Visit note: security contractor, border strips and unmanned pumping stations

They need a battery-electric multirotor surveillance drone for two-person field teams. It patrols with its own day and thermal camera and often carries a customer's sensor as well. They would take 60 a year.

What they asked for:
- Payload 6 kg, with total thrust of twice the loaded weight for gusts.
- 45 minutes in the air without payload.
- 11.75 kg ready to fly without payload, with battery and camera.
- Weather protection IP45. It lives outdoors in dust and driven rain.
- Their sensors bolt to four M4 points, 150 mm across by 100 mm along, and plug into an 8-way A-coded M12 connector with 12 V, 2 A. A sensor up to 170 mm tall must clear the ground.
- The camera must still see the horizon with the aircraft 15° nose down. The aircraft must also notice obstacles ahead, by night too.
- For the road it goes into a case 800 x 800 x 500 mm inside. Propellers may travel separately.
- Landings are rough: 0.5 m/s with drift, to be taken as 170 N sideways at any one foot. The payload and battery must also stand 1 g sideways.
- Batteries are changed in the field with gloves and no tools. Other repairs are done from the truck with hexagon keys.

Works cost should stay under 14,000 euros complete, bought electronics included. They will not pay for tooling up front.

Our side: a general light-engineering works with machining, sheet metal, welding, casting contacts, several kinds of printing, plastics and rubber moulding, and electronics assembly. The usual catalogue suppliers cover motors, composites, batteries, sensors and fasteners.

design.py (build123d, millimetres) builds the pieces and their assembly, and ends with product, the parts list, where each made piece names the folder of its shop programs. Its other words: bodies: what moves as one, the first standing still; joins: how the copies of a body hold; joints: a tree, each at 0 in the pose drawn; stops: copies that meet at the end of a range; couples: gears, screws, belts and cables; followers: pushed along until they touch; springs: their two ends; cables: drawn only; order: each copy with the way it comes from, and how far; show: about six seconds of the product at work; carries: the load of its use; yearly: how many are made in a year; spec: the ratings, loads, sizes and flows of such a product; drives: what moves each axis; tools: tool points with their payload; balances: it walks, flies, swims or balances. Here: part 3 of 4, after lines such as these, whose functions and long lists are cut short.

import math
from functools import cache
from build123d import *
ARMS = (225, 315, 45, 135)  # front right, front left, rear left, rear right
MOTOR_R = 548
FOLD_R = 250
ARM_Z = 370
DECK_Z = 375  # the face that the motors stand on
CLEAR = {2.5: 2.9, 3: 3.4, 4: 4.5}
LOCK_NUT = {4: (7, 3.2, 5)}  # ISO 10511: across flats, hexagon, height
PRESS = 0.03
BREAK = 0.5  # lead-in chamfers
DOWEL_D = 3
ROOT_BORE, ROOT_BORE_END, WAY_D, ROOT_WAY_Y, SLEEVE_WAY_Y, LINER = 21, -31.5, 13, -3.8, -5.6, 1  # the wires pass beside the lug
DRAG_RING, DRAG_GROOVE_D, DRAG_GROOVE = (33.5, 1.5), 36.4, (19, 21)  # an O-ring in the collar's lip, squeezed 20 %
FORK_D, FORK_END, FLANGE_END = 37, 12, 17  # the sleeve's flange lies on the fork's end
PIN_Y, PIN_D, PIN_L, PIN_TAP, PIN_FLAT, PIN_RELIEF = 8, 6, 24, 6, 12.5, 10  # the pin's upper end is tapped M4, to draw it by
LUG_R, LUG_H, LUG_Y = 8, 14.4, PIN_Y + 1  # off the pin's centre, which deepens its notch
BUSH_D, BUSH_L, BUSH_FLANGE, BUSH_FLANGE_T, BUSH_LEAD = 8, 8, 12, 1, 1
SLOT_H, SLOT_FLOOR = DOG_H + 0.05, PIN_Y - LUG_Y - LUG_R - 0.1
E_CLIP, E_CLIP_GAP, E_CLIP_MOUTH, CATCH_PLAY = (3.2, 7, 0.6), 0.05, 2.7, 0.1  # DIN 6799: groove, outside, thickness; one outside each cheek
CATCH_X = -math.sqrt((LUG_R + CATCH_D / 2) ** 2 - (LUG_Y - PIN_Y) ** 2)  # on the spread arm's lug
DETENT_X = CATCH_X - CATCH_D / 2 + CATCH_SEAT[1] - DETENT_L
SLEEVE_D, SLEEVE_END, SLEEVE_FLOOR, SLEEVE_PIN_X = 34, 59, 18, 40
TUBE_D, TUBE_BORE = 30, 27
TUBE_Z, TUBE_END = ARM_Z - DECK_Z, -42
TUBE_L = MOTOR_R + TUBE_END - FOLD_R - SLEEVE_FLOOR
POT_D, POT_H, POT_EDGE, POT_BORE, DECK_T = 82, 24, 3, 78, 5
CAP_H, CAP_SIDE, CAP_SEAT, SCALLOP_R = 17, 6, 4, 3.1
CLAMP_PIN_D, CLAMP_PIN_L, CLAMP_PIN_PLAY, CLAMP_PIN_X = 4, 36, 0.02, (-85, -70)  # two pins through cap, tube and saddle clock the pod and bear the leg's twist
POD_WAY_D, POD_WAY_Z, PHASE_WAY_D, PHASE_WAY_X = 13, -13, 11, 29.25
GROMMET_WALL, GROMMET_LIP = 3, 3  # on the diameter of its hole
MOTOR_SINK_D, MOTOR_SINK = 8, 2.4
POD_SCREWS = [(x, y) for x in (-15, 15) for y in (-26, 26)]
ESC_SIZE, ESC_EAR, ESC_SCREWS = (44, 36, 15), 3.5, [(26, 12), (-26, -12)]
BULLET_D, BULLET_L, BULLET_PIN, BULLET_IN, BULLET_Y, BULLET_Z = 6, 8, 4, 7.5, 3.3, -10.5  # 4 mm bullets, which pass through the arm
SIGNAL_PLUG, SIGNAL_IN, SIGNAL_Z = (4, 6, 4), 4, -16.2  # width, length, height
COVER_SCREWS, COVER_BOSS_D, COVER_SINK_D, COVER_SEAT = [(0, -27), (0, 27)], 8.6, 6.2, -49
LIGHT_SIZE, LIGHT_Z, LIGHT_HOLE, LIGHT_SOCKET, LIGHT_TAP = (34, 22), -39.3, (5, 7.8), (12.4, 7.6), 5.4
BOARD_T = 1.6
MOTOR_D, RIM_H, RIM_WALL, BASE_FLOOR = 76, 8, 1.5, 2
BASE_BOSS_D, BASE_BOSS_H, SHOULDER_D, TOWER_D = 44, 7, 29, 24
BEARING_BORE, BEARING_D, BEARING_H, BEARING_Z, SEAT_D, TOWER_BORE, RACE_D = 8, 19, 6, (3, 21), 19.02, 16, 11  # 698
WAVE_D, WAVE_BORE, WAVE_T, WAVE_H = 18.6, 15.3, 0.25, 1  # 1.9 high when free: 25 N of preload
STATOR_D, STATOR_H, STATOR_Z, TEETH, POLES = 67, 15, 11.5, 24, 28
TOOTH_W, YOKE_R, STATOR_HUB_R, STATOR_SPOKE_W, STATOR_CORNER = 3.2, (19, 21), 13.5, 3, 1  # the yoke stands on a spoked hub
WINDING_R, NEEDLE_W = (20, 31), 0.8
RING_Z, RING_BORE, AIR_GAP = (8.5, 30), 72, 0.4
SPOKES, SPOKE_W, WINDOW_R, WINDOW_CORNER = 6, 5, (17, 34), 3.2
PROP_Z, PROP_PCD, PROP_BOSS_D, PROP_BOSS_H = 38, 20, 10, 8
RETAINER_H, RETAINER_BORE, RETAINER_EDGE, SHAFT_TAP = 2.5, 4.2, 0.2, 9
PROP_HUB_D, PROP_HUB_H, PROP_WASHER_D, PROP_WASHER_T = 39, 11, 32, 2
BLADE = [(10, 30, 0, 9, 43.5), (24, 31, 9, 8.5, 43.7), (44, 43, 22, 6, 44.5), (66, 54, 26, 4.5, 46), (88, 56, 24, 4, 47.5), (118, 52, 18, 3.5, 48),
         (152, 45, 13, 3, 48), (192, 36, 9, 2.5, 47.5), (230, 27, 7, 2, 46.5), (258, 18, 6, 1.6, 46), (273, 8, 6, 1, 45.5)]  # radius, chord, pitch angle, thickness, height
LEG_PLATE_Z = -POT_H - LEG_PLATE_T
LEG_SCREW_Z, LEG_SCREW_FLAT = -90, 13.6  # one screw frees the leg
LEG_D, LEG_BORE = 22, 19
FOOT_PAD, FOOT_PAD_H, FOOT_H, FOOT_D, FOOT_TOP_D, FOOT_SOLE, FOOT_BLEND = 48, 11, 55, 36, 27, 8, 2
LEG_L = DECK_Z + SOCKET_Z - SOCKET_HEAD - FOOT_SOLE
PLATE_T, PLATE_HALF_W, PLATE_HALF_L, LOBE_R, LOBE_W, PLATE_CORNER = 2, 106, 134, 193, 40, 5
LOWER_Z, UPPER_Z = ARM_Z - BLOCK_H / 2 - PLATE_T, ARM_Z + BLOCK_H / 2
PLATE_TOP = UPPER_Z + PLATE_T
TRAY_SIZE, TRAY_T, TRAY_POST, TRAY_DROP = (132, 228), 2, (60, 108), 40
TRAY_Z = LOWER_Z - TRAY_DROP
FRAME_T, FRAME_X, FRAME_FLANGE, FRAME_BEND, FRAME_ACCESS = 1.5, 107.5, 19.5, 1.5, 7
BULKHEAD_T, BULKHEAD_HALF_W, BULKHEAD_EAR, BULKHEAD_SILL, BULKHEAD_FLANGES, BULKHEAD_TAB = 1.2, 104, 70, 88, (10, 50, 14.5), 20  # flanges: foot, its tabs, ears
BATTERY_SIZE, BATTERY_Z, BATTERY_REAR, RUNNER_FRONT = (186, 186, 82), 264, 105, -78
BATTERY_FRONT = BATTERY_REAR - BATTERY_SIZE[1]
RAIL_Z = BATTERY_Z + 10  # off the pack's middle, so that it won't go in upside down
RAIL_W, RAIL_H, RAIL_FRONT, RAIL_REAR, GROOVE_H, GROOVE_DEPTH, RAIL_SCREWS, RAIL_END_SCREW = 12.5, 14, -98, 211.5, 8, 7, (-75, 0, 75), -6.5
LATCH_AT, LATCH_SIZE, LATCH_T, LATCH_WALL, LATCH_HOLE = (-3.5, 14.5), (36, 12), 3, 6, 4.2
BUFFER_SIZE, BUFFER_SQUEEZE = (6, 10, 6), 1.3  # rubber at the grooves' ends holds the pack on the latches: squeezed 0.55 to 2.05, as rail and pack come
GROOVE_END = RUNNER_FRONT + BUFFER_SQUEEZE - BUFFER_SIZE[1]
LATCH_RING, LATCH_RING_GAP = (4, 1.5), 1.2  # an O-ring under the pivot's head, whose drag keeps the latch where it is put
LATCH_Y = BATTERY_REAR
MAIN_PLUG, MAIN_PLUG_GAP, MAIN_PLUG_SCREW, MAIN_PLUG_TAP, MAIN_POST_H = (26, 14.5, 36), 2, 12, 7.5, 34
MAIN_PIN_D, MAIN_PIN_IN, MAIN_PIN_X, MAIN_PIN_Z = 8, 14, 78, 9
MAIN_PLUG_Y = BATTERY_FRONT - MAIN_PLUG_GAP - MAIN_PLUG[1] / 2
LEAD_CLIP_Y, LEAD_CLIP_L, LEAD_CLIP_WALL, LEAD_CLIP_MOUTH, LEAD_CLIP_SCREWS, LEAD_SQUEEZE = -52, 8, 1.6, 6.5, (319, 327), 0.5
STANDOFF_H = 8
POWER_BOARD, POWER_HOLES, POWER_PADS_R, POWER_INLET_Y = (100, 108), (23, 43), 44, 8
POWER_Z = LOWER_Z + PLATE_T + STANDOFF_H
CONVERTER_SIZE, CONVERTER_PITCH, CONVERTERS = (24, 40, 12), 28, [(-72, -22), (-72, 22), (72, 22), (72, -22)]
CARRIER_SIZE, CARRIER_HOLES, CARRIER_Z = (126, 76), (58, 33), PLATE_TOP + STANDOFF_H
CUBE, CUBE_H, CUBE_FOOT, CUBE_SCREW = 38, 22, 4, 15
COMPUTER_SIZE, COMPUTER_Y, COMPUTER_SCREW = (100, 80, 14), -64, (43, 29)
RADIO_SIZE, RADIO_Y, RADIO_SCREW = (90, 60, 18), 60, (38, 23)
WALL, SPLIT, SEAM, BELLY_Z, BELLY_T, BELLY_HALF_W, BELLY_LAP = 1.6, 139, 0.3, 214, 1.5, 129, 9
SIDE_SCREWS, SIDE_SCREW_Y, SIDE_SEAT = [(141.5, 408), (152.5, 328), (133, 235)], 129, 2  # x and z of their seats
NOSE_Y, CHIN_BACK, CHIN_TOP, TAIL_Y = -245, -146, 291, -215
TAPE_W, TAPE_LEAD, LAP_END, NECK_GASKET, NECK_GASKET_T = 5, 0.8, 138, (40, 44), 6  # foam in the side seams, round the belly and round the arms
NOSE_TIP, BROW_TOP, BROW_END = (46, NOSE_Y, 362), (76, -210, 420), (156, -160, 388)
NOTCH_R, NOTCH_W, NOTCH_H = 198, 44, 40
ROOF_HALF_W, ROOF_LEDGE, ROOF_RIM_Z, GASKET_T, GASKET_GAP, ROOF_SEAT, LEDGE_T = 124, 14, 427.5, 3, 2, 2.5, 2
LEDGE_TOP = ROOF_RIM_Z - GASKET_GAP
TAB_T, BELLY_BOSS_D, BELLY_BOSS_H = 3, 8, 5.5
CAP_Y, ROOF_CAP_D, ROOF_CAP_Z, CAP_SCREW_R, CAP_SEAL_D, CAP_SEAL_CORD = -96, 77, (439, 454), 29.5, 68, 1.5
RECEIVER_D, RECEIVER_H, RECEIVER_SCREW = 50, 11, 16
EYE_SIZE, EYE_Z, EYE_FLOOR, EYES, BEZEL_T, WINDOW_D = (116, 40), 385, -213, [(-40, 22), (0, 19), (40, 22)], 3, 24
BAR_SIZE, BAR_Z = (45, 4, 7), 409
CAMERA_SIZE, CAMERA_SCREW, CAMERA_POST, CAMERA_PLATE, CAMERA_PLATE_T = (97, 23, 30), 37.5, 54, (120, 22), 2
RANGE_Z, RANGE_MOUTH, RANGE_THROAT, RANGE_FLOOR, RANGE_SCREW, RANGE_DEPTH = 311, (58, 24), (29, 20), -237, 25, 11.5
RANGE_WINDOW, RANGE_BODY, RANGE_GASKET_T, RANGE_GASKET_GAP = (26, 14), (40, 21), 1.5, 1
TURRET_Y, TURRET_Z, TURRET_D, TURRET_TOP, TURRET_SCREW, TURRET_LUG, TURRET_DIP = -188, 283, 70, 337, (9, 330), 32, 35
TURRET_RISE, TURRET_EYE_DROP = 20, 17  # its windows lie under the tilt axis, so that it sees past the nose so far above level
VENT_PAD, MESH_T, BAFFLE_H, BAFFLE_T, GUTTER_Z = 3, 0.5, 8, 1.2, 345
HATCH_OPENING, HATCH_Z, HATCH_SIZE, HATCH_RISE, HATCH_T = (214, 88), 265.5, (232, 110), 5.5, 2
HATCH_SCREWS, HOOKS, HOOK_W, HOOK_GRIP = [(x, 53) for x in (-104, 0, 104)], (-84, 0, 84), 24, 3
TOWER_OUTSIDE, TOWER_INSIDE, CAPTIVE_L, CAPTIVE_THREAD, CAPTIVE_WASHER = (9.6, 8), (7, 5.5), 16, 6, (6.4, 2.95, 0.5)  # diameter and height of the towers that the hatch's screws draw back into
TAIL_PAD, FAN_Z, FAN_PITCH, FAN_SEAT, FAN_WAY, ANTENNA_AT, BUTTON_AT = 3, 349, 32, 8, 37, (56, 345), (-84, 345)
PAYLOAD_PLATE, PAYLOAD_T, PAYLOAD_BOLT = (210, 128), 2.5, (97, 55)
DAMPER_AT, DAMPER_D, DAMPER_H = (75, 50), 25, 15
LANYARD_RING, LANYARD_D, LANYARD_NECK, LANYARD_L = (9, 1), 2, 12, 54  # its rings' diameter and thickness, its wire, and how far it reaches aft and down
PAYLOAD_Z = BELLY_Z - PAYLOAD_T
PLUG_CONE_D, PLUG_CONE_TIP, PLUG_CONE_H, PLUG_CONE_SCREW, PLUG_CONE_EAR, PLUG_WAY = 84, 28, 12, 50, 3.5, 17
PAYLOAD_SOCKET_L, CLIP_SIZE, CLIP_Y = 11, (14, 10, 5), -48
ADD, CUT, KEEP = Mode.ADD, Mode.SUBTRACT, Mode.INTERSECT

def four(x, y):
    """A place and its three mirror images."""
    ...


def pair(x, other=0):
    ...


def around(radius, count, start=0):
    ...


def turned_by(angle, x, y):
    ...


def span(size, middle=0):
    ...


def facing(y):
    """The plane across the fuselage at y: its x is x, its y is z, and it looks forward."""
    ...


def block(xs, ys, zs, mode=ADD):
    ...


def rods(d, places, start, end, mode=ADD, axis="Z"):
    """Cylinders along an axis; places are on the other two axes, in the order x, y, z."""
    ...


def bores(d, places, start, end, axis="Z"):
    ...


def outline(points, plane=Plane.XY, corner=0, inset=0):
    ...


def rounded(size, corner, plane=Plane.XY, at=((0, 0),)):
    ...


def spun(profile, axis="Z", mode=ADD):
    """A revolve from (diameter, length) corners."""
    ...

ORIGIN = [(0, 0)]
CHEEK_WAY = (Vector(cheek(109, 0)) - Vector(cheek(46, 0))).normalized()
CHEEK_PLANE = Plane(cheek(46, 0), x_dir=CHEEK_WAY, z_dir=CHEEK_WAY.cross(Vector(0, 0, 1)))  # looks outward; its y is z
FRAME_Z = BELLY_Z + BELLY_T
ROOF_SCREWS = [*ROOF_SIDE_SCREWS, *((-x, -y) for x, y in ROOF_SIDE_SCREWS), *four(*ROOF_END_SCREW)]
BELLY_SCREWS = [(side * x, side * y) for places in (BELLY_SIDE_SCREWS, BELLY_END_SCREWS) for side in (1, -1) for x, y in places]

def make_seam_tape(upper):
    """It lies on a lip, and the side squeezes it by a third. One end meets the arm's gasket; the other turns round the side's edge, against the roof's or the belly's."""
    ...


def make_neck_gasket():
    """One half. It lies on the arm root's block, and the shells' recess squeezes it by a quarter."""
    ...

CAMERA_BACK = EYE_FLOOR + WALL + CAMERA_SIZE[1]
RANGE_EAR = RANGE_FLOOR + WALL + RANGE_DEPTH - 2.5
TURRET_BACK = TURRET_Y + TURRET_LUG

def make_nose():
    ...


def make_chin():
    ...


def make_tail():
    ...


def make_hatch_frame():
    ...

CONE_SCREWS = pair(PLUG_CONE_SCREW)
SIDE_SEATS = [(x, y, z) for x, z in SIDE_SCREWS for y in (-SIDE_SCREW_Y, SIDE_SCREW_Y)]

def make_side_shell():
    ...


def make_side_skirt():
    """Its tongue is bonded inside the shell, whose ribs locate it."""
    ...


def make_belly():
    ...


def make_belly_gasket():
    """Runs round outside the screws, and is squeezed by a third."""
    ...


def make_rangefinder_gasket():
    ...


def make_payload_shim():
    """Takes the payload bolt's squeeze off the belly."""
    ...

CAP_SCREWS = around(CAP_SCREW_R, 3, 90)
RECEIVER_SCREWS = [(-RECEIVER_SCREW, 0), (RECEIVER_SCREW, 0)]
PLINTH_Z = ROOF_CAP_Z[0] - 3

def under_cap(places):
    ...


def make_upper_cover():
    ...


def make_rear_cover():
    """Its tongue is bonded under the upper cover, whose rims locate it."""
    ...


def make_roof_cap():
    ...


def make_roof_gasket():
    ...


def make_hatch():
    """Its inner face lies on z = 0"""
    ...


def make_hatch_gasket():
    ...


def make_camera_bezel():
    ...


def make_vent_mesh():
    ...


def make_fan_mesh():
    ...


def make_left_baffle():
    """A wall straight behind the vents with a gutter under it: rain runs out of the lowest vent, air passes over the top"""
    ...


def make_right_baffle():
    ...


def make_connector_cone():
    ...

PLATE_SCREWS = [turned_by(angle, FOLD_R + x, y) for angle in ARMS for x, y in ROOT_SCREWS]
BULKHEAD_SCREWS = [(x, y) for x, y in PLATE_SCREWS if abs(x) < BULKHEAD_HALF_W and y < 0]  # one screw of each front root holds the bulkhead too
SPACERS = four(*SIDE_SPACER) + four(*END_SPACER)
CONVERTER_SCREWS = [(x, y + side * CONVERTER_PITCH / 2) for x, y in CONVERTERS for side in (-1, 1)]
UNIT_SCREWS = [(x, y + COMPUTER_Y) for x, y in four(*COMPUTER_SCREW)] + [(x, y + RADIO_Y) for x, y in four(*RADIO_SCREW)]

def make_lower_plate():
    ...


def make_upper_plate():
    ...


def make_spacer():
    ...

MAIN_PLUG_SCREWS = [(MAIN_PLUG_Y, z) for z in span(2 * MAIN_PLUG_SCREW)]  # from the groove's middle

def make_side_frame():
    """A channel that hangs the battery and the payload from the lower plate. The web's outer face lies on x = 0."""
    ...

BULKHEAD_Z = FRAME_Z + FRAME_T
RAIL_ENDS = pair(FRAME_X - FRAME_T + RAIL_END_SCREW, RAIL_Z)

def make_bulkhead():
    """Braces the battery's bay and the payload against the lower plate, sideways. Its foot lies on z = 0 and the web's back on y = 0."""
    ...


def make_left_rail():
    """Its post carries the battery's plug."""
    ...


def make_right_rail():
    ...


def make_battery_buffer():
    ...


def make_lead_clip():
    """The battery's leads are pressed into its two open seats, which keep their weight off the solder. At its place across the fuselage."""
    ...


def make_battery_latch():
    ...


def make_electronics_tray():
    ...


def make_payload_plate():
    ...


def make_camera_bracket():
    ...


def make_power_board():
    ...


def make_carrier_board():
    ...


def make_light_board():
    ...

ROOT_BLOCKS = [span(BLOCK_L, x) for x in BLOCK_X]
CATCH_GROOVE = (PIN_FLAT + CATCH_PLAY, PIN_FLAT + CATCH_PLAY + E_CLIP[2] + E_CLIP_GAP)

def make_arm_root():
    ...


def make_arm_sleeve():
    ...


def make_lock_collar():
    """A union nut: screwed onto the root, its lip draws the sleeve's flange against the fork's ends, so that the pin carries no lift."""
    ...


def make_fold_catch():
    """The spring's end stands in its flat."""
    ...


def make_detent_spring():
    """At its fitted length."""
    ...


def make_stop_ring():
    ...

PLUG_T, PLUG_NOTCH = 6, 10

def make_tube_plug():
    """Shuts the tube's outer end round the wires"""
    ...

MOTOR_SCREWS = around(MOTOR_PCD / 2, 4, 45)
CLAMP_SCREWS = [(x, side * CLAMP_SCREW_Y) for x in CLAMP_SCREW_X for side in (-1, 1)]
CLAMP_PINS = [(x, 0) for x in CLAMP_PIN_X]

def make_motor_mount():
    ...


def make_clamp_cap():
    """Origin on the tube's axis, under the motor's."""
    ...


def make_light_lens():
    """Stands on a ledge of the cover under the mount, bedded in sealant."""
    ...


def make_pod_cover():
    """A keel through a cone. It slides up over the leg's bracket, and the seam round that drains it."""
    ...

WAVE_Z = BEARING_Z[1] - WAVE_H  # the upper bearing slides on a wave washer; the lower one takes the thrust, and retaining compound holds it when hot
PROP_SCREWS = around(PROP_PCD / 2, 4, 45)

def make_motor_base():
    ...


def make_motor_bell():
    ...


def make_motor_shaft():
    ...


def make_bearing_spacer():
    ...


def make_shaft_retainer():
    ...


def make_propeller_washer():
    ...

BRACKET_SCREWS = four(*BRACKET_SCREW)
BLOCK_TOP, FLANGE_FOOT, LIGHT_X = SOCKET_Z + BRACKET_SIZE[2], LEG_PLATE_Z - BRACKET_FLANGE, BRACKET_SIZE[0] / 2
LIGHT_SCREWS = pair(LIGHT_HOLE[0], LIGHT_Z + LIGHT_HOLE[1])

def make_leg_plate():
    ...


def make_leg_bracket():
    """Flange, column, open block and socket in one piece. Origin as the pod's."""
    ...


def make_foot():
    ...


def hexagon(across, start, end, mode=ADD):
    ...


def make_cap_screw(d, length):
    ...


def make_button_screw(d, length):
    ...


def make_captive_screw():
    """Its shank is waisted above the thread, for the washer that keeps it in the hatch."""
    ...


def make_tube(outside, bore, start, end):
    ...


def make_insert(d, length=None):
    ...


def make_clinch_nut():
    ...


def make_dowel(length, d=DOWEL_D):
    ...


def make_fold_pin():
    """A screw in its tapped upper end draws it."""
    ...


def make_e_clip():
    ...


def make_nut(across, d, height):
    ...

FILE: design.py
def make_lock_nut(d):
    across, height, overall = LOCK_NUT[d]
    with BuildPart() as nut:
        hexagon(across, 0, height)
        spun([(0, height), (0.94 * across, height), (0.8 * across, overall), (0, overall)])
        bores(d, ORIGIN, 0, overall)
    return nut.part


def make_wave_washer():
    wave = (WAVE_H - WAVE_T) / 2
    rims = [Edge.make_spline([(x, y, wave + wave * math.cos(3 * math.atan2(y, x))) for x, y in around(d / 2, 36)], periodic=True) for d in (WAVE_BORE, WAVE_D)]
    with BuildPart() as washer:
        extrude(Face.make_surface_from_curves(*rims), WAVE_T, dir=(0, 0, 1))
    return washer.part


def make_standoff(length):
    with BuildPart() as standoff:
        rods(6.5, ORIGIN, 0, length)
        chamfer(standoff.edges().filter_by(GeomType.CIRCLE), 0.44)
        with BuildSketch():
            RegularPolygon(2.75, 6, major_radius=False, rotation=30)
        extrude(amount=length, mode=KEEP)
        bores(3, ORIGIN, 0, length)
    return standoff.part


def make_bush():
    bore, end = PIN_D + 0.04, BUSH_FLANGE_T - BUSH_L
    with BuildPart() as bush:
        spun([(bore, BUSH_FLANGE_T), (BUSH_FLANGE, BUSH_FLANGE_T), (BUSH_FLANGE, 0), (BUSH_D, 0), (BUSH_D, end + 0.5), (BUSH_D - 0.6, end), (bore, end)])
    return bush.part


def make_bearing_outer_ring():
    with BuildPart() as ring:
        spun([(BEARING_D, 0), (BEARING_D, BEARING_H), (16, BEARING_H), (16, BEARING_H - 0.3), (11.6, BEARING_H - 0.3), (11.6, 0.3), (16, 0.3), (16, 0)])
    return ring.part


def make_arm_tube():
    """From the sleeve's floor along x. Its pin holes are drilled and reamed at assembly, through those of sleeve and pod."""
    with BuildPart() as tube:
        rods(TUBE_D, ORIGIN, 0, TUBE_L, axis="X")
        bores(TUBE_BORE, ORIGIN, 0, TUBE_L, "X")
        bores(DOWEL_D, [(SLEEVE_PIN_X - SLEEVE_FLOOR, 0)], *span(TUBE_D))
        bores(CLAMP_PIN_D, [(TUBE_L - TUBE_END + x, 0) for x in CLAMP_PIN_X], *span(TUBE_D))
    return tube.part


def make_leg_tube():
    with BuildPart() as tube:
        add(make_tube(LEG_D, LEG_BORE, 0, LEG_L))
        bores(3.1, [(0, DECK_Z + LEG_SCREW_Z - FOOT_SOLE)], -LEG_D, 0, "X")
    return tube.part


@cache
def make_stator_stack():
    with BuildPart() as stack:
        with BuildSketch(Plane.XY.offset(STATOR_Z)):
            Circle(STATOR_D / 2)
            Circle(STATOR_D / 2 - 1.5, mode=CUT)
            with PolarLocations(STATOR_D / 2, TEETH, 180 / TEETH):
                Rectangle(5, 2, mode=CUT)
            with PolarLocations(24, TEETH):
                Rectangle(17, TOOTH_W)
            Circle(YOKE_R[1])
            Circle(TOWER_D / 2, mode=CUT)
        extrude(amount=STATOR_H)
        with BuildSketch(Plane.XY.offset(STATOR_Z)) as windows:
            Circle(YOKE_R[0])
            Circle(STATOR_HUB_R, mode=CUT)
            with PolarLocations(YOKE_R[0], SPOKES):
                Rectangle(YOKE_R[0], STATOR_SPOKE_W, mode=CUT)
            fillet(windows.vertices(), STATOR_CORNER)
        extrude(amount=STATOR_H, mode=CUT)
    return stack.part


def make_stator_windings():
    middle, radius, width = STATOR_Z + STATOR_H / 2, sum(WINDING_R) / 2, WINDING_R[1] - WINDING_R[0]
    with BuildPart() as windings:
        revolve(rounded((width, STATOR_H + 6), 2.5, Plane.XZ, [(radius, middle)]))
        with Locations((0, 0, middle)), PolarLocations(radius + 2, TEETH, 180 / TEETH):
            Box(width, NEEDLE_W, 2 * STATOR_H, mode=CUT)
        add(make_stator_stack(), mode=CUT)
    return windings.part


def make_magnet_ring():
    with BuildPart() as ring:
        with BuildSketch(Plane.XY.offset(STATOR_Z)):
            Circle(RING_BORE / 2)
            Circle(STATOR_D / 2 + AIR_GAP, mode=CUT)
            with PolarLocations(RING_BORE / 2, POLES):
                Rectangle(8, 1.6, mode=CUT)
        extrude(amount=STATOR_H)
        add(make_tube(MOTOR_D, RING_BORE, *RING_Z))
    return ring.part

@cache
def make_anticlockwise_propeller():
    with BuildPart() as blade:
        for radius, chord, pitch, thick, z in BLADE:
            with BuildSketch(Plane((radius, 0, z), (0, *turned_by(pitch, 1, 0)), (1, 0, 0))):
                with BuildLine():
                    tail, camber = -chord / 2, 0.03 * chord * min(1, pitch / 20)
                    Spline((tail, 0.2), (-0.15 * chord, camber + 0.42 * thick), (0.22 * chord, camber + 0.5 * thick), (0.44 * chord, 0.3 * camber + 0.3 * thick), (chord / 2, 0))
                    Spline((chord / 2, 0), (0.44 * chord, 0.3 * camber - 0.3 * thick), (0.22 * chord, camber - 0.5 * thick), (-0.15 * chord, camber - 0.42 * thick), (tail, -0.2))
                    Line((tail, -0.2), (tail, 0.2))
                make_face()
        loft()
    with BuildPart() as propeller:
        rods(PROP_HUB_D, ORIGIN, PROP_Z, PROP_Z + PROP_HUB_H)
        add([blade.part, blade.part.rotate(Axis.Z, 180)])
        bores(PROP_BOSS_D, ORIGIN, PROP_Z, PROP_Z + PROP_HUB_H)
        bores(3.2, PROP_SCREWS, PROP_Z, PROP_Z + PROP_HUB_H)
    return propeller.part


def make_clockwise_propeller():
    with BuildPart() as propeller:
        add(make_anticlockwise_propeller())
        mirror(about=Plane.XZ, mode=Mode.REPLACE)
    return propeller.part


def keyed(width, height, cut, plane, inset=0):
    """The section of a plug: two corners are cut off, so that it goes in one way."""
    x, y = width / 2, height / 2
    return outline([(-x, -y), (x - cut, -y), (x, cut - y), (x, y - cut), (x - cut, y), (-x, y)], plane, inset=inset)


ESC_END = -ESC_SIZE[0] / 2
SIGNAL_FACE = Plane((ESC_END, 0, SIGNAL_Z), (0, 1, 0), (1, 0, 0))


def make_speed_controller():
    """Its metal back lies under the deck, which cools it. Toward the arm it has a pin for plus, a socket for minus and the signal's socket."""
    with BuildPart() as unit:
        extrude(rounded(ESC_SIZE[:2], 3, Plane.XY.offset(-DECK_T)), -ESC_SIZE[2])
        extrude(rounded((16, 8), 4, Plane.XY.offset(-DECK_T), [(x - math.copysign(4, x), y) for x, y in ESC_SCREWS]), -ESC_EAR)
        bores(CLEAR[3], ESC_SCREWS, -DECK_T - ESC_EAR, -DECK_T)
        rods(BULLET_PIN + PRESS, [(BULLET_Y, BULLET_Z)], ESC_END - BULLET_IN + 1, ESC_END, axis="X")
        bores(BULLET_PIN, [(-BULLET_Y, BULLET_Z)], ESC_END, ESC_END + BULLET_IN, "X")
        extrude(keyed(*SIGNAL_PLUG[::2], 1, SIGNAL_FACE, PRESS / 2), SIGNAL_IN, mode=CUT)
    return unit.part


def make_bullet(male):
    """Its shoulder lies on z = 0 and its lead leaves along -z."""
    contact = [(BULLET_PIN + PRESS, 0), (BULLET_PIN + PRESS, BULLET_IN - BREAK), (BULLET_PIN - 1, BULLET_IN), (0, BULLET_IN)] if male else [(BULLET_PIN, 0), (BULLET_PIN, 1 - BULLET_IN), (0, 1 - BULLET_IN)]
    with BuildPart() as bullet:
        spun([(0, -BULLET_L), (BULLET_D, -BULLET_L), (BULLET_D, 0), *contact])
    return bullet.part


def make_signal_plug():
    with BuildPart() as plug:
        extrude(keyed(*SIGNAL_PLUG[::2], 1, Plane.XY.offset(SIGNAL_IN)), -SIGNAL_PLUG[1])
    return plug.part


MAIN_PLUG_X = FRAME_X - FRAME_T - RAIL_W  # the face that is bolted to the post


def make_battery():
    """Its middle lies on z = 0, at its place along y."""
    width, _, height = BATTERY_SIZE
    with BuildPart() as battery:
        block(span(width), (BATTERY_FRONT, BATTERY_REAR), span(height))
        fillet(battery.edges().filter_by(Axis.Y), 6)
        block(span(width + 2 * GROOVE_DEPTH), (RUNNER_FRONT, BATTERY_REAR), span(GROOVE_H - 0.4, RAIL_Z - BATTERY_Z))
        block(span(100), (BATTERY_REAR, BATTERY_REAR + 32), (-24, -12))  # handle
        block(span(84), (BATTERY_REAR, BATTERY_REAR + 24), (-24, -12), CUT)
        bores(MAIN_PIN_D, [(MAIN_PIN_X, z) for z in span(2 * MAIN_PIN_Z, RAIL_Z - BATTERY_Z)], BATTERY_FRONT, BATTERY_FRONT + MAIN_PIN_IN + MAIN_PLUG_GAP, "Y")
    return battery.part


def make_battery_plug():
    """Origin in the middle of its bolted face. The pins float 1 mm and find the pack's sockets by their tips; the leads leave upward."""
    width, length, height = MAIN_PLUG
    with BuildPart() as plug:
        rods(MAIN_PIN_D + PRESS, [(MAIN_PIN_X - MAIN_PLUG_X, z) for z in span(2 * MAIN_PIN_Z)], 0, length / 2 + MAIN_PLUG_GAP + MAIN_PIN_IN, axis="Y")
        chamfer(plug.edges().filter_by(GeomType.CIRCLE).group_by(Axis.Y)[-1], 2)
        block((-width, 0), span(length), span(height))
        bores(4, [(0, z) for _, z in MAIN_PLUG_SCREWS], -MAIN_PLUG_TAP, 0, "X")
    return plug.part


XT60, XT60_IN = (15.6, 16, 8.2), 8  # width, length, height


def xt60_section(y, inset=0):
    return keyed(*XT60[::2], 2, facing(y).shift_origin((0, y, 1 + XT60[2] / 2)), inset)


def make_power_socket():
    """Lies on a board, its pins at the origin and its mouth toward +y."""
    with BuildPart() as socket:
        block(span(XT60[0] + 2), (-2, XT60[1]), (0, XT60[2] + 2))
        extrude(xt60_section(XT60[1], PRESS / 2), XT60_IN, mode=CUT)
    return socket.part


def make_power_plug():
    """As it sits in its socket."""
    with BuildPart() as plug:
        extrude(xt60_section(XT60[1] - XT60_IN), -XT60[1] - 4)
    return plug.part


def make_grommet(hole, sheet):
    bore, lip = hole - GROMMET_WALL, hole + GROMMET_LIP
    with BuildPart() as grommet:
        spun([(bore, -1.5), (lip - 1.5, -1.5), (lip, 0), (hole, 0), (hole, sheet), (lip, sheet), (lip - 1.5, sheet + 1.5), (bore, sheet + 1.5)])
    return grommet.part


def make_cased_unit(size, screws):
    """A finned case with tapped holes in its underside."""
    with BuildPart() as unit:
        extrude(rounded(size[:2], 3), size[2])
        for k in range(-int(size[0] // 16), int(size[0] // 16) + 1):
            block(span(2.5, 5 * k), span(size[1] / 3), (size[2] - 2, size[2]), CUT)
        bores(3, screws, 0, 7)
    return unit.part


def make_computer():
    height = COMPUTER_SIZE[2]
    with BuildPart() as unit:
        extrude(rounded(COMPUTER_SIZE[:2], 3), height)
        block((-48, -6), (2, 38), (height, height + 16))  # heat sink
        for x in range(-45, -7, 4):
            block(span(2, x), (2, 38), (height + 3, height + 16), CUT)
        block((-4, 32), (2, 38), (height, height + 12))  # blower
        bores(28, [(14, 20)], height + 3, height + 12)
        rods(14, [(14, 20)], height, height + 11)
        bores(3, four(*COMPUTER_SCREW), 0, 7)
    return unit.part


def make_flight_controller():
    feet = four(CUBE_SCREW, CUBE_SCREW)
    with BuildPart() as cube:
        extrude(rounded((CUBE, CUBE), 4, Plane.XY.offset(CUBE_FOOT)), CUBE_H)
        chamfer(cube.faces().sort_by(Axis.Z)[-1].edges(), 1)
        rods(5.5, feet, 0, CUBE_FOOT)
        bores(2.5, feet, 0, 7)
    return cube.part


def make_receiver():
    with BuildPart() as receiver:
        rods(RECEIVER_D, ORIGIN, 0, RECEIVER_H - 4)
        extrude(rounded((25, 25), 2), RECEIVER_H)  # patch antenna
        bores(3, RECEIVER_SCREWS, 0, 6)
    return receiver.part


def make_stereo_camera():
    """Its back lies on z = 0, its lenses look along +z."""
    width, depth, height = CAMERA_SIZE
    with BuildPart() as camera:
        extrude(rounded((width, height), 10), depth)
        lenses = [(x, 0) for x, _ in EYES]
        rods(15, lenses, depth, depth + 1.4)
        bores(11, lenses, depth, depth + 1.4)
        rods(6, lenses, depth, depth + 1)
        bores(4, [(-CAMERA_SCREW, 0), (CAMERA_SCREW, 0)], 0, 8)
    return camera.part


def make_disc(d, thickness):
    with BuildPart() as disc:
        rods(d, ORIGIN, 0, thickness)
    return disc.part


def make_light_bar():
    with BuildPart() as bar:
        extrude(rounded((BAR_SIZE[0], BAR_SIZE[2]), 1.5), BAR_SIZE[1])
    return bar.part


def make_rangefinder():
    """Its ears bear on z = 0, its window looks along +z."""
    front = RANGE_EAR - RANGE_FLOOR - WALL
    with BuildPart() as unit:
        extrude(rounded((2 * RANGE_SCREW + 8, 8), 4), front - RANGE_DEPTH)
        block(*map(span, RANGE_BODY), (front - RANGE_DEPTH, front - RANGE_GASKET_GAP))
        block(*(span(s - 2 * SEAM) for s in RANGE_WINDOW), (0, front + WALL - 0.5))
        bores(CLEAR[3], [(-RANGE_SCREW, 0), (RANGE_SCREW, 0)], front - RANGE_DEPTH, 0)
    return unit.part


TURRET_NECK, TURRET_BALL_W = 39, 38  # origin where the turret's axes cross


def make_turret_base():
    top = TURRET_TOP - TURRET_Z
    with BuildPart() as base:
        rods(TURRET_D - 8, ORIGIN, TURRET_NECK, top)
        block(span(28), (0, TURRET_LUG), (TURRET_NECK, top))
        bores(24.1, ORIGIN, TURRET_NECK, top - 4)
        bores(3, [(side * TURRET_SCREW[0], TURRET_SCREW[1] - TURRET_Z) for side in (-1, 1)], TURRET_LUG - 8, TURRET_LUG, "Y")
    return base.part


def make_turret_yoke():
    with BuildPart() as yoke:
        Sphere(TURRET_D / 2)
        rods(TURRET_D, ORIGIN, 0, TURRET_NECK - 0.1)
        rods(24, ORIGIN, 0, TURRET_TOP - TURRET_Z - 4.1)
        bores(TURRET_D - 1, ORIGIN, *span(TURRET_BALL_W + 0.2), "X")
        block(span(TURRET_BALL_W + 0.2), span(2 * TURRET_D), (-TURRET_D, 10), CUT)
        bores(12.1, ORIGIN, *span(TURRET_BALL_W + 14), "X")
    return yoke.part


def make_turret_ball():
    """It looks along -y."""
    face = 14 - TURRET_D / 2
    with BuildPart() as ball:
        Sphere(TURRET_D / 2 - 0.8, rotation=(0, 90, 0))
        block(span(TURRET_BALL_W), span(TURRET_D), span(TURRET_D), KEEP)
        rods(12, ORIGIN, *span(TURRET_BALL_W + 13), axis="X")
        bores(16, [(-6, -TURRET_EYE_DROP)], -TURRET_D, face, "Y")  # thermal
        bores(10, [(9.5, -TURRET_EYE_DROP)], -TURRET_D, face, "Y")  # visible
    return ball.part


def make_fan_frame():
    with BuildPart() as frame:
        extrude(rounded((40, 40), 3.4), 10)
        bores(37.4, ORIGIN, 0, 10)
        rods(21, ORIGIN, 0, 2)
        with Locations((0, 0, 1)), PolarLocations(14.5, 3, -90):
            Box(10, 3.8, 2)
        bores(3.5, four(FAN_PITCH / 2, FAN_PITCH / 2), 0, 10)
    return frame.part


def make_fan_rotor():
    with BuildPart() as rotor:
        rods(21, ORIGIN, 2.1, 9.5)
        with Locations((0, 0, 6)), PolarLocations(13.4, 7):
            Box(8, 9, 0.8, rotation=(38, 0, 0))
    return rotor.part


def make_antenna():
    """An elbow on a bulkhead thread; the panel's face is z = 0, the whip stands along +y."""
    with BuildPart() as antenna:
        rods(6.35, ORIGIN, -10, 0)
        rods(11, ORIGIN, 0, 20)
        rods(9, [(0, 14)], 0, 78, axis="Y")
        fillet(antenna.edges().sort_by(Axis.Y)[-1], 3)
    return antenna.part


def make_button():
    with BuildPart() as button:
        spun([(0, -18), (10, -18), (10, -12), (12, -12), (12, 0), (14, 0), (14, 0.7), (12.4, 1.5), (9, 1.5), (9, 1.8), (0, 1.8)])
    return button.part


def make_payload_socket():
    """M12 socket, mounted from the front; the panel's face is z = 0, the plug comes from -z."""
    with BuildPart() as socket:
        spun([(0, PAYLOAD_SOCKET_L), (14, PAYLOAD_SOCKET_L), (14, 9), (16, 9), (16, 0), (20, 0), (20, -2.5), (12, -2.5), (12, 6), (8.4, 6), (8.4, -2), (0, -2)])
        bores(1, around(2.75, 7) + ORIGIN, -2, 5)
    return socket.part


def make_cable_clip():
    width, length, height = CLIP_SIZE
    with BuildPart() as clip:
        block(span(width), span(length), (0, 1))
        block(span(width - 5), span(length / 2), (0, height))
        block(span(width - 7), span(length), (1, height - 1), CUT)
    return clip.part


def make_damper():
    """Hangs from z = 0."""
    with BuildPart() as damper:
        spun([(0, 0), (DAMPER_D, 0), (DAMPER_D, -2), (DAMPER_D - 2, -DAMPER_H / 2), (DAMPER_D, 2 - DAMPER_H), (DAMPER_D, -DAMPER_H), (0, -DAMPER_H)])
        bores(4, ORIGIN, -6.5, 0)
        bores(4, ORIGIN, -DAMPER_H, 6.5 - DAMPER_H)
    return damper.part


def make_payload_lanyard():
    """Hangs from z = 0 by its upper ring; the lower one goes under a screw of the sensor."""
    d, thickness = LANYARD_RING
    with BuildPart() as lanyard:
        rods(d, ORIGIN, -thickness, 0)
        block(span(d / 2), (0, LANYARD_NECK + LANYARD_D), (-thickness, 0))
        rods(LANYARD_D, [(0, LANYARD_NECK)], d / 2 - 0.5 - LANYARD_L, 0)
        rods(d, [(0, -LANYARD_L)], *span(thickness, LANYARD_NECK), axis="Y")
        bores(CLEAR[4], ORIGIN, -thickness, 0)
        bores(CLEAR[4], [(0, -LANYARD_L)], *span(thickness, LANYARD_NECK), "Y")
    return lanyard.part


def make_o_ring(bore, cord):
    with BuildPart() as ring:
        Torus((bore + cord) / 2, cord / 2)
    return ring.part


# ---- Places
FOLDS = [Rot(0, 0, angle) * Pos(FOLD_R, 0, ARM_Z) for angle in ARMS]
PODS = [Rot(0, 0, angle) * Pos(MOTOR_R, 0, DECK_Z) for angle in ARMS]
HERE, TAIL = Location(), Rot(0, 0, 180)
FLIP, FORWARD, BACKWARD, OUTWARD = Rot(180, 0, 0), Rot(90, 0, 0), Rot(-90, 0, 0), Rot(0, 90, 0)  # where a piece's z points
SIDES = [HERE, Rot(0, 0, 180)]
RAILS = [Pos(side * (FRAME_X - FRAME_T), 0, RAIL_Z) for side in (1, -1)]
RAIL_BACKS = [rail * side for rail, side in zip(RAILS, SIDES)]
MIRRORED_CHEEK = Plane((-NOSE_TIP[0], NOSE_Y, 0), x_dir=(CHEEK_WAY.X, -CHEEK_WAY.Y, 0), z_dir=(-CHEEK_WAY.Y, -CHEEK_WAY.X, 0))
LIGHT = Pos(LIGHT_X, 0, LIGHT_Z) * Rot(0, 90, 90)
POWER_TOP, CARRIER_TOP = POWER_Z + BOARD_T, CARRIER_Z + BOARD_T
MOTOR_SOCKETS = [Rot(0, 0, angle - 90) * Pos(0, POWER_PADS_R, POWER_TOP) for angle in ARMS]
HATCH = TAIL * Pos(0, TAIL_Y, HATCH_Z) * FORWARD
FAN = TAIL * Pos(0, TAIL_Y + FAN_SEAT, FAN_Z) * BACKWARD
ANTENNAS = [TAIL * Pos(side * ANTENNA_AT[0], TAIL_Y, ANTENNA_AT[1]) * FORWARD for side in (-1, 1)]
BUTTON = TAIL * Pos(BUTTON_AT[0], TAIL_Y, BUTTON_AT[1]) * FORWARD
TAPES = [Pos(0, end * (SPLIT - TAPE_W / 2), 0) for end in (-1, 1)]
NECK_GASKET_X = (ROOT_BLOCKS[1][1] + NOTCH_R - WALL - FOLD_R - NECK_GASKET_T) / 2
TURRET = Pos(0, TURRET_Y, TURRET_Z)
LATCH_X, LATCH_Z = FRAME_X - FRAME_T + LATCH_AT[0], RAIL_Z + LATCH_AT[1]
LATCHES = [Pos(side * LATCH_X, LATCH_Y, LATCH_Z) * BACKWARD * turn for side, turn in zip((1, -1), SIDES)]


def at(places, z, turn=HERE):
    return [Pos(x, y, z) * turn for x, y in places]


def across(places, y, turn):
    return [Pos(x, y, z) * turn for x, z in places]


def each(part, frames, places=(HERE,)):
    return [frame * place * part for frame in frames for place in places]


if __name__ == "__main__":
    lens, converter = make_light_lens(), make_cased_unit(CONVERTER_SIZE, [(0, side * CONVERTER_PITCH / 2) for side in (-1, 1)])
    assembly = Compound(children=[
        Pos(0, 0, LOWER_Z) * make_lower_plate(),  # Lower plate-1
        Pos(0, 0, UPPER_Z) * make_upper_plate(),  # Upper plate-1
        *each(make_spacer(), at(SPACERS, LOWER_Z + PLATE_T)),  # Spacer
        *each(make_button_screw(4, 10), at(SPACERS[:4], LOWER_Z - FRAME_T, FLIP) + at(SPACERS[4:], LOWER_Z, FLIP) + at(SPACERS[:4], PLATE_TOP) + at(SPACERS[4:], PLATE_TOP + TAB_T)),  # Spacer screw
        *each(make_arm_root(), FOLDS),  # Arm root
        *each(make_button_screw(4, 8), at([p for p in PLATE_SCREWS if p not in BULKHEAD_SCREWS], LOWER_Z, FLIP) + at(PLATE_SCREWS, PLATE_TOP)),  # Root screw
        *each(make_side_frame(), SIDES, [Pos(FRAME_X, 0, FRAME_Z)]),  # Side frame
        Pos(0, RAIL_FRONT, BULKHEAD_Z) * make_bulkhead(),  # Bulkhead-1
        *each(make_button_screw(4, 10), at(BULKHEAD_SCREWS, LOWER_Z - BULKHEAD_T, FLIP)),  # Bulkhead screw
        *each(make_clinch_nut(), at(four(*PAYLOAD_BOLT)[2:], BULKHEAD_Z) + at(four(*PAYLOAD_BOLT)[:2], BULKHEAD_Z + BULKHEAD_T)),  # Clinch nut
        RAILS[0] * make_left_rail(),  # Left rail-1
        RAILS[1] * make_right_rail(),  # Right rail-1
        *each(make_insert(3), RAIL_BACKS, [Pos(0, y, 0) * OUTWARD for y in RAIL_SCREWS]),  # Rail insert
        *each(make_insert(3), across(RAIL_ENDS[::-1], RAIL_FRONT, FORWARD)),  # Rail end insert
        *each(make_button_screw(3, 6), RAIL_BACKS, [Pos(FRAME_T, y, 0) * OUTWARD for y in RAIL_SCREWS]),  # Rail screw
        *each(make_button_screw(3, 6), across(RAIL_ENDS, RAIL_FRONT - BULKHEAD_T, FORWARD)),  # Rail end screw
        *each(make_lock_nut(4), LATCHES, [Pos(0, 0, LATCH_T + LATCH_WALL)]),  # Latch nut
        *each(make_battery_latch(), LATCHES),  # Battery latch
        *each(make_o_ring(*LATCH_RING), LATCHES, [Pos(0, 0, -LATCH_RING_GAP / 2)]),  # Latch ring
        *each(make_button_screw(4, 16), LATCHES, [Pos(0, 0, -LATCH_RING_GAP) * FLIP]),  # Latch screw
        *each(make_battery_buffer(), at(pair(MAIN_PLUG_X + GROOVE_DEPTH - BUFFER_SIZE[0] / 2, GROOVE_END)[::-1], RAIL_Z - BUFFER_SIZE[2] / 2)),  # Battery buffer
        Pos(0, 0, BATTERY_Z) * make_battery(),  # Battery-1
        Pos(MAIN_PLUG_X, MAIN_PLUG_Y, RAIL_Z) * make_battery_plug(),  # Battery plug-1
        *each(make_button_screw(4, 20), [Pos(FRAME_X, y, RAIL_Z + z) * OUTWARD for y, z in MAIN_PLUG_SCREWS]),  # Battery plug screw
        Pos(0, LEAD_CLIP_Y, 0) * make_lead_clip(),  # Lead clip-1
        *each(make_insert(3), [Pos(FRAME_X - FRAME_T, LEAD_CLIP_Y, z) * OUTWARD for z in LEAD_CLIP_SCREWS]),  # Lead clip insert
        *each(make_button_screw(3, 6), [Pos(FRAME_X, LEAD_CLIP_Y, z) * OUTWARD for z in LEAD_CLIP_SCREWS]),  # Lead clip screw
        Pos(0, 0, POWER_Z) * make_power_board(),  # Power board-1
        *each(make_power_socket(), MOTOR_SOCKETS),  # Motor socket
        *each(make_power_plug(), MOTOR_SOCKETS),  # Motor plug
        Pos(0, 0, CARRIER_Z) * make_carrier_board(),  # Carrier board-1
        *each(make_standoff(STANDOFF_H), at(four(*POWER_HOLES), LOWER_Z + PLATE_T) + at(four(*CARRIER_HOLES), PLATE_TOP)),  # Board standoff
        *each(make_button_screw(3, 5), at(four(*POWER_HOLES), LOWER_Z, FLIP) + at(four(*CARRIER_HOLES), UPPER_Z, FLIP) + at(four(*POWER_HOLES), POWER_TOP) + at(four(*CARRIER_HOLES), CARRIER_TOP)),  # Board screw
        Pos(0, 0, CARRIER_TOP) * make_flight_controller(),  # Flight controller-1
        *each(make_cap_screw(2.5, 6), at(four(CUBE_SCREW, CUBE_SCREW), CARRIER_Z, FLIP)),  # Flight controller screw
        *each(converter, at(CONVERTERS[:2], LOWER_Z + PLATE_T)),  # Converter 5 V
        Pos(*CONVERTERS[2], LOWER_Z + PLATE_T) * converter,  # Converter 12 V-1
        Pos(*CONVERTERS[3], LOWER_Z + PLATE_T) * converter,  # Payload converter-1
        *each(make_button_screw(3, 6), at(CONVERTER_SCREWS, LOWER_Z, FLIP)),  # Converter screw
        Pos(0, 0, TRAY_Z) * make_electronics_tray(),  # Electronics tray-1
        *each(make_standoff(TRAY_DROP), at(four(*TRAY_POST), TRAY_Z)),  # Tray standoff
        *each(make_button_screw(3, 8), at(four(*TRAY_POST) + UNIT_SCREWS, TRAY_Z - TRAY_T, FLIP) + at(four(*TRAY_POST), LOWER_Z + PLATE_T)),  # Tray screw
        Pos(0, COMPUTER_Y, TRAY_Z) * make_computer(),  # Companion computer-1
        Pos(0, RADIO_Y, TRAY_Z) * make_cased_unit(RADIO_SIZE, four(*RADIO_SCREW)),  # Radio-1
        *each(make_side_shell(), SIDES),  # Side shell
        *each(make_side_skirt(), SIDES),  # Side skirt
        *each(make_seam_tape(upper=True), SIDES, TAPES),  # Upper seam tape
        *each(make_seam_tape(upper=False), SIDES, TAPES),  # Lower seam tape
        *each(make_neck_gasket(), FOLDS, [Pos(NECK_GASKET_X, 0, 0) * Rot(turn, 0, 0) * OUTWARD for turn in (90, -90)]),  # Neck gasket
        *each(make_insert(3, 3), at(ROOF_SCREWS, LEDGE_TOP - 0.1)),  # Roof insert
        *each(make_insert(3), SIDES, [Pos(x - SIDE_SEAT, y, z) * OUTWARD for x, y, z in SIDE_SEATS]),  # Side insert
        *each(make_button_screw(3, 6), SIDES, [Pos(seat) * OUTWARD for seat in SIDE_SEATS]),  # Side screw
        Pos(0, 0, BELLY_Z) * make_belly(),  # Belly-1
        Pos(0, 0, FRAME_Z) * make_belly_gasket(),  # Belly gasket-1
        Pos(0, 0, BELLY_Z) * make_grommet(PLUG_WAY, BELLY_T),  # Belly grommet-1
        Pos(0, CLIP_Y, FRAME_Z) * make_cable_clip(),  # Cable clip-1
        *each(make_payload_shim(), at(four(*PAYLOAD_BOLT), BELLY_Z)),  # Payload shim
        Pos(0, 0, LEDGE_TOP) * make_roof_gasket(),  # Roof gasket-1
        make_upper_cover(),  # Upper cover-1
        make_rear_cover(),  # Rear cover-1
        *each(make_button_screw(3, 8), at(ROOF_SCREWS, ROOF_RIM_Z + ROOF_SEAT)),  # Roof screw
        Pos(0, CAP_Y, ROOF_CAP_Z[0]) * make_receiver(),  # Satellite receiver-1
        *each(make_button_screw(3, 8), at(under_cap(RECEIVER_SCREWS), PLINTH_Z, FLIP)),  # Receiver screw
        Pos(0, CAP_Y, ROOF_CAP_Z[0] - 0.55) * make_o_ring(CAP_SEAL_D, CAP_SEAL_CORD),  # Cap seal-1
        Pos(0, CAP_Y, ROOF_CAP_Z[0]) * make_roof_cap(),  # Roof cap-1
        *each(make_insert(3), at(under_cap(CAP_SCREWS), ROOF_CAP_Z[0], FLIP)),  # Roof cap insert
        *each(make_button_screw(3, 8), at(under_cap(CAP_SCREWS), PLINTH_Z, FLIP)),  # Roof cap screw
        make_nose(),  # Nose-1
        make_chin(),  # Chin-1
        *each(make_insert(3), at(BELLY_SCREWS, FRAME_Z, FLIP)),  # Belly insert
        *each(make_button_screw(3, 6), at(BELLY_SCREWS, BELLY_Z, FLIP)),  # Belly screw
        *each(make_vent_mesh(), [Location(CHEEK_PLANE.offset(-VENT_PAD - MESH_T)), Location(MIRRORED_CHEEK.offset(-VENT_PAD)) * Rot(0, 180, 0)]),  # Vent mesh
        Location(CHEEK_PLANE.offset(-VENT_PAD - MESH_T)) * make_left_baffle(),  # Left baffle-1
        Location(MIRRORED_CHEEK.offset(-VENT_PAD - MESH_T)) * make_right_baffle(),  # Right baffle-1
        Pos(0, EYE_FLOOR, EYE_Z) * FORWARD * make_camera_bezel(),  # Camera bezel-1
        *each(make_disc(WINDOW_D, 1), across([(x, EYE_Z) for x, _ in EYES], EYE_FLOOR - 0.1, FORWARD)),  # Camera window
        Pos(0, EYE_FLOOR, BAR_Z) * FORWARD * make_light_bar(),  # Light bar-1
        Pos(0, CAMERA_BACK, EYE_Z) * FORWARD * make_stereo_camera(),  # Stereo camera-1
        Pos(0, CAMERA_BACK, EYE_Z) * BACKWARD * make_camera_bracket(),  # Camera bracket-1
        *each(make_button_screw(4, 8), across(pair(CAMERA_SCREW, EYE_Z), CAMERA_BACK + CAMERA_PLATE_T, BACKWARD)),  # Camera screw
        *each(make_insert(3), across(pair(CAMERA_POST, EYE_Z), CAMERA_BACK, BACKWARD)),  # Camera bracket insert
        *each(make_button_screw(3, 6), across(pair(CAMERA_POST, EYE_Z), CAMERA_BACK + CAMERA_PLATE_T, BACKWARD)),  # Camera bracket screw
        Pos(0, RANGE_EAR, RANGE_Z) * FORWARD * make_rangefinder(),  # Rangefinder-1
        Pos(0, RANGE_FLOOR + WALL + RANGE_GASKET_GAP, RANGE_Z) * FORWARD * make_rangefinder_gasket(),  # Rangefinder gasket-1
        *each(make_insert(3), across(pair(RANGE_SCREW, RANGE_Z), RANGE_EAR, BACKWARD)),  # Rangefinder insert
        *each(make_button_screw(3, 8), across(pair(RANGE_SCREW, RANGE_Z), RANGE_EAR + 2.5, BACKWARD)),  # Rangefinder screw
        TURRET * make_turret_base(),  # Turret base-1
        TURRET * make_turret_yoke(),  # Turret yoke-1
        TURRET * Rot(TURRET_DIP, 0, 0) * make_turret_ball(),  # Turret ball-1
        *each(make_button_screw(3, 16), across(pair(*TURRET_SCREW), TURRET_BACK + 10, BACKWARD)),  # Turret screw
        TAIL * make_tail(),  # Tail-1
        TAIL * make_hatch_frame(),  # Hatch frame-1
        TAIL * Pos(0, TAIL_Y + WALL, FAN_Z) * BACKWARD * make_fan_mesh(),  # Fan mesh-1
        FAN * make_fan_frame(),  # Fan frame-1
        FAN * make_fan_rotor(),  # Fan rotor-1
        *each(make_insert(3), [FAN], at(four(FAN_PITCH / 2, FAN_PITCH / 2), 0)),  # Fan insert
        *each(make_button_screw(3, 16), [FAN], at(four(FAN_PITCH / 2, FAN_PITCH / 2), 10)),  # Fan screw
        *each(make_antenna(), ANTENNAS),  # Antenna
        *each(make_nut(8, 6.35, 2), ANTENNAS, [Pos(0, 0, -TAIL_PAD - 2)]),  # Antenna nut
        BUTTON * make_button(),  # Arming button-1
        BUTTON * Pos(0, 0, -TAIL_PAD - 3) * make_nut(14, 12, 3),  # Arming button nut-1
        *each(make_insert(4), [HATCH], at(HATCH_SCREWS, 0)),  # Hatch insert
        HATCH * make_hatch_gasket(),  # Hatch gasket-1
        HATCH * Pos(0, 0, GASKET_GAP) * make_hatch(),  # Hatch-1
        *each(make_tube(*CAPTIVE_WASHER[:2], 0, CAPTIVE_WASHER[2]), [HATCH], at(HATCH_SCREWS, GASKET_GAP + TOWER_OUTSIDE[1] + CAPTIVE_THREAD - CAPTIVE_L)),  # Hatch washer
        *each(make_captive_screw(), [HATCH], at(HATCH_SCREWS, GASKET_GAP + TOWER_OUTSIDE[1])),  # Hatch screw
        Pos(0, 0, PAYLOAD_Z) * make_payload_plate(),  # Payload plate-1
        Pos(*four(*PAYLOAD_BOLT)[3], PAYLOAD_Z) * make_payload_lanyard(),  # Payload lanyard-1
        *each(make_button_screw(4, 10), at(four(*PAYLOAD_BOLT)[:3], PAYLOAD_Z, FLIP) + at(four(*PAYLOAD_BOLT)[3:], PAYLOAD_Z - LANYARD_RING[1], FLIP)),  # Payload bolt
        *each(make_damper(), at(four(*DAMPER_AT), PAYLOAD_Z)),  # Payload damper
        *each(make_button_screw(4, 8), at(four(*DAMPER_AT), BELLY_Z)),  # Damper screw
        Pos(0, 0, PAYLOAD_Z) * make_connector_cone(),  # Connector cone-1
        *each(make_button_screw(2.5, 6), at(CONE_SCREWS, PAYLOAD_Z - PLUG_CONE_EAR, FLIP)),  # Cone screw
        Pos(0, 0, PAYLOAD_Z - PLUG_CONE_H) * make_payload_socket(),  # Payload socket-1
        Pos(0, 0, PAYLOAD_Z - PLUG_CONE_H + WALL) * make_nut(19, 16, 3),  # Payload socket nut-1
        *each(make_arm_sleeve(), FOLDS),  # Arm sleeve

        *each(make_bush(), FOLDS, [Pos(0, PIN_Y, LUG_H / 2), Pos(0, PIN_Y, -LUG_H / 2) * FLIP]),  # Fold bush
        *each(make_fold_pin(), FOLDS, [Pos(0, PIN_Y, -PIN_L / 2)]),  # Fold pin
        *each(make_detent_spring(), FOLDS, [Pos(DETENT_X, PIN_Y, 0) * OUTWARD]),  # Detent spring
        *each(make_fold_catch(), FOLDS, [Pos(CATCH_X, PIN_Y, 0)]),  # Fold catch
        *each(make_e_clip(), FOLDS, [Pos(CATCH_X, PIN_Y, z) * Rot(0, 0, -90) for z in (CATCH_GROOVE[0], -CATCH_GROOVE[0] - E_CLIP[2])]),  # Catch clip
        *each(make_tube(WAY_D, WAY_D - 2 * LINER, ROOT_BORE_END - 2, SLOT_FLOOR), FOLDS, [Pos(0, ROOT_WAY_Y, 0) * OUTWARD]),  # Root liner
        *each(make_tube(WAY_D, WAY_D - 2 * LINER, FORK_END, SLEEVE_FLOOR + 2), FOLDS, [Pos(0, SLEEVE_WAY_Y, 0) * OUTWARD]),  # Sleeve liner
        *each(make_o_ring(*DRAG_RING), FOLDS, [Pos(sum(DRAG_GROOVE) / 2, 0, 0) * OUTWARD]),  # Collar seal
        *each(make_lock_collar(), FOLDS),  # Lock collar
        *each(make_stop_ring(), FOLDS, [Pos(SLEEVE_END, 0, 0) * OUTWARD]),  # Stop ring
        *each(make_arm_tube(), FOLDS, [Pos(SLEEVE_FLOOR, 0, 0)]),  # Arm tube
        *each(make_dowel(32), FOLDS, [Pos(SLEEVE_PIN_X, 0, -16)]),  # Sleeve pin
        *each(make_tube_plug(), PODS, [Pos(TUBE_END - PLUG_T, 0, TUBE_Z) * OUTWARD]),  # Tube plug
        *each(make_motor_mount(), PODS),  # Motor mount
        *each(make_clamp_cap(), PODS, [Pos(0, 0, TUBE_Z)]),  # Clamp cap
        *each(make_cap_screw(3, 12), PODS, at(CLAMP_SCREWS, TUBE_Z + CAP_SEAT)),  # Clamp screw
        *each(make_dowel(CLAMP_PIN_L, CLAMP_PIN_D), PODS, at(CLAMP_PINS, -POT_H)),  # Clamp pin
        *each(make_motor_base(), PODS),  # Motor base
        *each(make_button_screw(4, 8), PODS, at(MOTOR_SCREWS, MOTOR_SINK - DECK_T, FLIP)),  # Motor screw
        *each(make_grommet(PHASE_WAY_D, BASE_FLOOR), PODS, [Pos(PHASE_WAY_X, 0, 0)]),  # Motor grommet
        *each(make_stator_stack(), PODS),  # Stator stack
        *each(make_stator_windings(), PODS),  # Stator windings
        *each(make_bearing_outer_ring(), PODS, [Pos(0, 0, z) for z in BEARING_Z]),  # Bearing outer ring
        *each(make_tube(11.5, BEARING_BORE, 0, BEARING_H), PODS, [Pos(0, 0, z) for z in BEARING_Z]),  # Bearing inner ring
        *each(make_wave_washer(), PODS, [Pos(0, 0, WAVE_Z)]),  # Wave washer
        *each(make_bearing_spacer(), PODS, [Pos(0, 0, BEARING_Z[0] + BEARING_H)]),  # Bearing spacer
        *each(make_motor_bell(), PODS),  # Motor bell
        *each(make_magnet_ring(), PODS),  # Magnet ring
        *each(make_motor_shaft(), PODS),  # Motor shaft
        *each(make_shaft_retainer(), PODS, [Pos(0, 0, BEARING_Z[0])]),  # Shaft retainer
        *each(make_button_screw(4, 10), PODS, [Pos(0, 0, BEARING_Z[0] - RETAINER_H) * FLIP]),  # Retainer screw
        *each(make_clockwise_propeller(), PODS[::2]),  # Clockwise propeller
        *each(make_anticlockwise_propeller(), PODS[1::2]),  # Anticlockwise propeller
        *each(make_propeller_washer(), PODS, [Pos(0, 0, PROP_Z + PROP_HUB_H)]),  # Propeller washer
        *each(make_button_screw(3, 20), PODS, at(PROP_SCREWS, PROP_Z + PROP_HUB_H + PROP_WASHER_T)),  # Propeller screw
        *each(make_speed_controller(), PODS),  # Speed controller
        *each(make_bullet(male=False), PODS, [Pos(ESC_END, BULLET_Y, BULLET_Z) * OUTWARD]),  # Plus plug
        *each(make_bullet(male=True), PODS, [Pos(ESC_END, -BULLET_Y, BULLET_Z) * OUTWARD]),  # Minus plug
        *each(make_signal_plug(), PODS, [Location(SIGNAL_FACE)]),  # Signal plug
        *each(make_button_screw(3, 8), PODS, at(ESC_SCREWS, -DECK_T - ESC_EAR, FLIP)),  # Speed controller screw
        *each(make_pod_cover(), PODS),  # Pod cover
        *each(make_button_screw(3, 25), PODS, at(COVER_SCREWS, COVER_SEAT, FLIP)),  # Pod cover screw
        *each(make_cap_screw(3, 12), PODS, at(POD_SCREWS, LEG_PLATE_Z, FLIP)),  # Pod screw
        *each(make_light_board(), PODS, [LIGHT]),  # Light board
        *each(make_button_screw(2.5, 6), PODS, [Pos(LIGHT_X + BOARD_T, y, z) * OUTWARD for y, z in LIGHT_SCREWS]),  # Light board screw
        PODS[0] * lens,  # Green lens-1
        PODS[1] * lens,  # Red lens-1
        *each(lens, PODS[2:]),  # White lens
        *each(make_leg_bracket(), PODS),  # Leg bracket
        *each(make_leg_plate(), PODS, [Pos(0, 0, LEG_PLATE_Z)]),  # Leg plate
        *each(make_button_screw(4, 10), PODS, at(BRACKET_SCREWS, -POT_H)),  # Leg bracket screw
        *each(make_leg_tube(), PODS, [Pos(0, 0, FOOT_SOLE - DECK_Z)]),  # Leg tube
        *each(make_button_screw(3, 6), PODS, [Pos(-LEG_SCREW_FLAT, 0, LEG_SCREW_Z) * OUTWARD * FLIP]),  # Leg screw
        *each(make_foot(), PODS, [Pos(0, 0, -DECK_Z)]),  # Foot
    ])


# ---- Product
def made(name, material, finish, folder=None, **more):
    return {name: {"folder": folder or name.lower().replace(" ", "_"), "material": material, "finish": finish, **more}}


def unit(name, bought, material, finish, grams, *threads, **more):
    return {name: {"bought": bought, "material": material, "finish": finish, "grams": grams, **({"threads": [t for some in threads for t in some]} if threads else {}), **more}}


def standard(bought, *names, finish="blackened steel"):
    return {name: {"bought": bought, **({"finish": finish} if finish else {})} for name in names}


def threads(d, places, start, end, pitch=None, male=False, axis=2):
    pitch = pitch or {2.5: 0.45, 3: 0.5, 4: 0.7}[d]
    return [{"male": male, "d": d, "pitch": pitch, "from": [*p[:axis], start, *p[axis:]], "to": [*p[:axis], end, *p[axis:]]} for p in places]


SHELL, POD_GREY, BLACK, BRIGHT = "#232426 plastic", "#303234 plastic", "black anodised", "plain aluminium"
AL6061, AL7075, AL5052, STAINLESS = "aluminium 6061-T6", "aluminium 7075-T6", "aluminium 5052-H32", "stainless steel 303"
MOTOR_KIT = "frameless brushless outrunner motor 6715, 180 KV, 44 V, 55 A, insulated 0.2 mm laminations, N42SH magnets"
TURRET_KIT = "two-axis servo gimbal with two brushless motors, thermal and visible camera, 12 V 7 W"
FAN_KIT = "axial fan 40 x 40 x 10, 12 V, 11 m3/h"
ANTENNA_KIT, BUTTON_KIT = "dipole antenna 2.4 GHz with O-ring sealed SMA bulkhead", "sealed momentary push switch with O-ring, gold contacts, M12 x 0.75 barrel, 36 V 2 A"
LINER_TUBE = f"silicone sleeving {WAY_D} x {WAY_D - 2 * LINER}"
TAPE = f"self-adhesive closed-cell foam tape {TAPE_W} x {GASKET_T}"
SOCKET_KIT = "low-flange panel socket for M12 A-coded plugs, 8 ways, potted leads, 30 V 2 A"
CONVERTER_THREADS = threads(3, [(0, side * CONVERTER_PITCH / 2) for side in (-1, 1)], 0, 7)

pieces = {
    **made("Lower plate", AL7075, BLACK), **made("Upper plate", AL7075, BLACK), **made("Spacer", AL6061, BLACK), **made("Side frame", AL5052, BLACK),
